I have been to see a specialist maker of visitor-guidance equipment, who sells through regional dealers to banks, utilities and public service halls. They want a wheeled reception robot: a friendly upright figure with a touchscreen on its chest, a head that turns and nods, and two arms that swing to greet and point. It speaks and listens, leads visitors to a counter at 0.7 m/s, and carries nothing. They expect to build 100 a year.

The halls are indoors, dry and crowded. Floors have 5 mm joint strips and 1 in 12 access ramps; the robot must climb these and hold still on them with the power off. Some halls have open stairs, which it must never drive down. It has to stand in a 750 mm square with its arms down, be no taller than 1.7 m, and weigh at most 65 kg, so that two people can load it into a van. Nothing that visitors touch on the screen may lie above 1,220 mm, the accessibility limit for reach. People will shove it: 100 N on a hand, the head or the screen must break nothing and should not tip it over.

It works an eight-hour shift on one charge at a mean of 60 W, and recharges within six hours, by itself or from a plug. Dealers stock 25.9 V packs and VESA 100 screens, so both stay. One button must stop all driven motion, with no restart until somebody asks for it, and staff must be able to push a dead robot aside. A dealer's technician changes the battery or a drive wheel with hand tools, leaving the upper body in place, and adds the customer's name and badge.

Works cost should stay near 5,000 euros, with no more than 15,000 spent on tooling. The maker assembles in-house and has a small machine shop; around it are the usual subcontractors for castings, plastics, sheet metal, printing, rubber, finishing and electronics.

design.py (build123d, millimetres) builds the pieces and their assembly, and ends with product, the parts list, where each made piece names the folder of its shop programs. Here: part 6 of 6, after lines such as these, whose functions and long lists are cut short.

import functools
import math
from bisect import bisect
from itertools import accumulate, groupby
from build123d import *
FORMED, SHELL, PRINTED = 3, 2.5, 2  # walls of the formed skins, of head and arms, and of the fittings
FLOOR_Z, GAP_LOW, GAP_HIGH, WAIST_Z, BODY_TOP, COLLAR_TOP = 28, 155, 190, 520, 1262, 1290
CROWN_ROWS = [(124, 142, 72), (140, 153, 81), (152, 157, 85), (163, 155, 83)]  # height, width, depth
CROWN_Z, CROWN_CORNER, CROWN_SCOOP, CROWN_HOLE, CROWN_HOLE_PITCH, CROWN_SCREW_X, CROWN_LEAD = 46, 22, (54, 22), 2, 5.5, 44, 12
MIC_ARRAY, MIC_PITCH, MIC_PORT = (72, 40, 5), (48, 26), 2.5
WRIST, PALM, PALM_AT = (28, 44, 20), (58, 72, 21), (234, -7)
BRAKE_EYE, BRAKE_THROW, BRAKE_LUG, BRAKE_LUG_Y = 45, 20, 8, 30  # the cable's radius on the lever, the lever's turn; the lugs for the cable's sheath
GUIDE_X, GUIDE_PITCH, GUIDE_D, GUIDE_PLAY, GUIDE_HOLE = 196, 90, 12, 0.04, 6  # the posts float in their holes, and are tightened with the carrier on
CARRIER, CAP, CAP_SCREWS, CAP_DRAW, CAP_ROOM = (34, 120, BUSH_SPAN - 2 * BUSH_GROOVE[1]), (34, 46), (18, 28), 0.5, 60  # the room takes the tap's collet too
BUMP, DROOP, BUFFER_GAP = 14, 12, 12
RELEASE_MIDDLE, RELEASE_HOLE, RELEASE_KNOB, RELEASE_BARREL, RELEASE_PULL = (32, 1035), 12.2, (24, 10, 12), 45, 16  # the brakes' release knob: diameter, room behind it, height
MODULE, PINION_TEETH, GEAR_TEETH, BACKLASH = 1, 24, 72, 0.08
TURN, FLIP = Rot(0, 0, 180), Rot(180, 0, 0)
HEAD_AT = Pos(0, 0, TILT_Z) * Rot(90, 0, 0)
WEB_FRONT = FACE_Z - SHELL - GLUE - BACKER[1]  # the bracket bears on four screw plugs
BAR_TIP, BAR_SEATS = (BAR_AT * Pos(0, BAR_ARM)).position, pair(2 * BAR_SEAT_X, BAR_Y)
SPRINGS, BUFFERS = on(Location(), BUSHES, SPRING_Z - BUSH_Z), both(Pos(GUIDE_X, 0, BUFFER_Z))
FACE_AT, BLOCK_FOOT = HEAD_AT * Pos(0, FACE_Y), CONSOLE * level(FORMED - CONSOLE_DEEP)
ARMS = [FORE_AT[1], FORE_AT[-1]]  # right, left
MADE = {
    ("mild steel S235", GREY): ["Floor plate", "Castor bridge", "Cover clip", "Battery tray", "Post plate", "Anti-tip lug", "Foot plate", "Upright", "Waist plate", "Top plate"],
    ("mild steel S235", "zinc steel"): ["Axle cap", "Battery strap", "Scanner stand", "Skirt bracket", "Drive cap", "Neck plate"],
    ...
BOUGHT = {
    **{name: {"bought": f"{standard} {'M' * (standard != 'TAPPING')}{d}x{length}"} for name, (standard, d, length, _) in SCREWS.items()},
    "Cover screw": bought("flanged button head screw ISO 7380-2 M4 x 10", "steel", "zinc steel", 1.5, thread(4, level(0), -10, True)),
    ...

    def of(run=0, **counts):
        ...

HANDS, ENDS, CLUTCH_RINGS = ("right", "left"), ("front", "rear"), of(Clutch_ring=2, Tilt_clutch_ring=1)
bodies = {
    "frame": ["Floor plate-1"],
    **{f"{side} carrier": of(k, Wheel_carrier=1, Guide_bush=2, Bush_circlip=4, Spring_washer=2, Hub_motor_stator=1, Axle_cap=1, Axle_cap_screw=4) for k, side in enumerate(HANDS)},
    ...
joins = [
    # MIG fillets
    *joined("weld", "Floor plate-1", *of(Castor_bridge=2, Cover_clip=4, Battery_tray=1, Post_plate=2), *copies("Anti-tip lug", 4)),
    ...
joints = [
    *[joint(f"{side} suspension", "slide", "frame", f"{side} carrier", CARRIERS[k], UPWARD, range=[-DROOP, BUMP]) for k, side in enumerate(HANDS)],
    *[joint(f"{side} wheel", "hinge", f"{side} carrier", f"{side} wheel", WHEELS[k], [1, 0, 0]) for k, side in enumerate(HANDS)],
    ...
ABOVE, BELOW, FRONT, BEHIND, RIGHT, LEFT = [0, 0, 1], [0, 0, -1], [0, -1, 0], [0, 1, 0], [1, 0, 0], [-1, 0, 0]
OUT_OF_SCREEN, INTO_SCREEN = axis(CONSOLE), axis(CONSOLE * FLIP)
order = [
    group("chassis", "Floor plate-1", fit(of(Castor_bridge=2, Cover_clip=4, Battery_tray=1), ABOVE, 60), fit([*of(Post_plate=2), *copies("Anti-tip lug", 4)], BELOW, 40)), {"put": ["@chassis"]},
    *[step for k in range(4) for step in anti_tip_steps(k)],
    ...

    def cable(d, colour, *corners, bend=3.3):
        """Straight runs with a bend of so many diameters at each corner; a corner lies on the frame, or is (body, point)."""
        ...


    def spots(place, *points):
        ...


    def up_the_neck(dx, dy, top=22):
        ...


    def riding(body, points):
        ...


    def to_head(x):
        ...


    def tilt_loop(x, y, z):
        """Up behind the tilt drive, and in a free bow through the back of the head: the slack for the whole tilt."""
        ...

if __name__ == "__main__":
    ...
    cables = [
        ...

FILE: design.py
        cable(4, "grey", *to_head(30), *up_the_neck(3, 3), *tilt_loop(8, 55, 1485), *riding("head", spots(FACE_AT, (8, 5, 45), (8, 5, WEB_FRONT)))),
        cable(3.5, "grey", *to_head(-30), *up_the_neck(-3, -3), *tilt_loop(-2, 50, 1465),
              *riding("head", spots(HEAD_AT * Pos(0, 0, CROWN_Z), (0, 100, 0), (0, CROWN_ROWS[-1][0] - PRINTED - 1 - MIC_ARRAY[2], 0)))),
    ]

    product = {
        "name": "Reception robot with chest screen",
        "yearly": 100,
        "pieces": {**{name: {"folder": name.lower().replace(" ", "_").replace("-", "_"), "material": material, "finish": finish} for (material, finish), names in MADE.items() for name in names}, **BOUGHT},
        "bodies": bodies,
        "joins": joins,
        "joints": joints,
        "stops": [stop for k, side in enumerate(HANDS) for stop in ({"joint": f"{side} suspension", "at": BUMP, "between": [f"Wheel carrier-{k + 1}", f"Buffer-{k + 1}"]},
                                                                    {"joint": f"{side} suspension", "at": -DROOP, "between": [f"Guide bush-{2 * k + 1}", "Floor plate-1"]})],
        "bends": [[f"Buffer-{k}", f"Wheel carrier-{k}"] for k in (1, 2)],
        "loops": [{"between": [f"{side} carrier", "anti-roll bar"], "type": "slot", "at": [s * (GUIDE_X - CARRIER[0] / 4), BAR_TIP.Y, BAR_TIP.Z], "axis": [1, 0, 0], "along": [0, 1, 0]} for side, s in zip(HANDS, (1, -1))],
        "couples": [{"follows": "pan pinion", "drive": "head pan", "ratio": -GEAR_TEETH / PINION_TEETH, "between": ["Pan pinion-1", "Pan gear-1"]},
                    *[{"follows": f"{side} brake lever", "drive": "brake release", "ratio": BRAKE_THROW / RELEASE_PULL, "cable": True} for side in HANDS]],
        "springs": [{"copy": f"Wheel spring-{k + 1}", "from": [f"{HANDS[k // 2]} carrier", list(place.position)], "to": ["frame", [place.position.X, place.position.Y, GAP_HIGH]]} for k, place in enumerate(SPRINGS)],
        "rolls": {"along": FRONT, "wheels": [*[[f"{side} wheel", f"Tyre-{k + 1}"] for k, side in enumerate(HANDS)], *[[f"{end} roller", f"Castor wheel-{k + 1}"] for k, end in enumerate(ENDS)]]},
        "drives": [
            *[{"joint": f"{side} wheel", "by": of(k, Hub_motor_stator=1, Hub_motor_rotor=1), "rated": 5, "peak": 12, "speed": 470, "brake": True} for k, side in enumerate(HANDS)],  # 0.7 m/s
            *[{"joint": f"{side} shoulder", "by": of(k, Drive_motor=1, Drive_motor_shaft=1), "rated": 3.5, "peak": 6, "speed": 48} for k, side in enumerate(HANDS)],
            {"joint": "head tilt", "by": of(2, Drive_motor=1, Drive_motor_shaft=1), "rated": 2, "peak": 2.5, "speed": 48},  # what its clutch passes
            {"joint": "head pan", "by": of(Pan_motor=1, Pan_motor_shaft=1), "rated": 1.4, "peak": 2.8, "speed": 48},
        ],
        "tools": [{"on": f"{side.title()} hand-1", "at": list((ARMS[k] * FLIP * Pos(PALM_AT[0], 0)).position), "payload_kg": 0} for k, side in enumerate(HANDS)],  # the hands only point and wave
        "cables": cables,
        "order": order,
        "show": [
            {"move": {"roll": 400}, "seconds": 1.5},
            {"move": {"head pan": 45, "head tilt": 20, "right shoulder": 85}, "seconds": 1.8},
            {"move": {"head pan": -40, "head tilt": -12, "right shoulder": 20, "left shoulder": 85}, "seconds": 1.8},
            {"move": {"head pan": 0, "head tilt": 0, "right shoulder": 0, "left shoulder": 0, "roll": 700}, "seconds": 1.8},
        ],
        "spec": {"grams": 50000, "size": [638, None, 1540], "volts": 25.9, "watts": 60, "run_hours": 8, "mates": [["Console plate-1", "VESA 100"]],
                 # a visitor's push, which the pieces must bear. Standing free, the robot gives on its springs from 55 N m and settles on its castors and anti-tip wheels.
                 # It tips at 97 N m (forward and a little aside) to 130 (sideways, backward): 90 to 120 N at the screen's height, 68 to 90 N on the head
                 "loads": [{"on": copy, "newtons": 100, "way": way} for copy, way in (("Right hand-1", LEFT), ("Head rear-1", RIGHT), ("Touch monitor-1", INTO_SCREEN))]},
    }
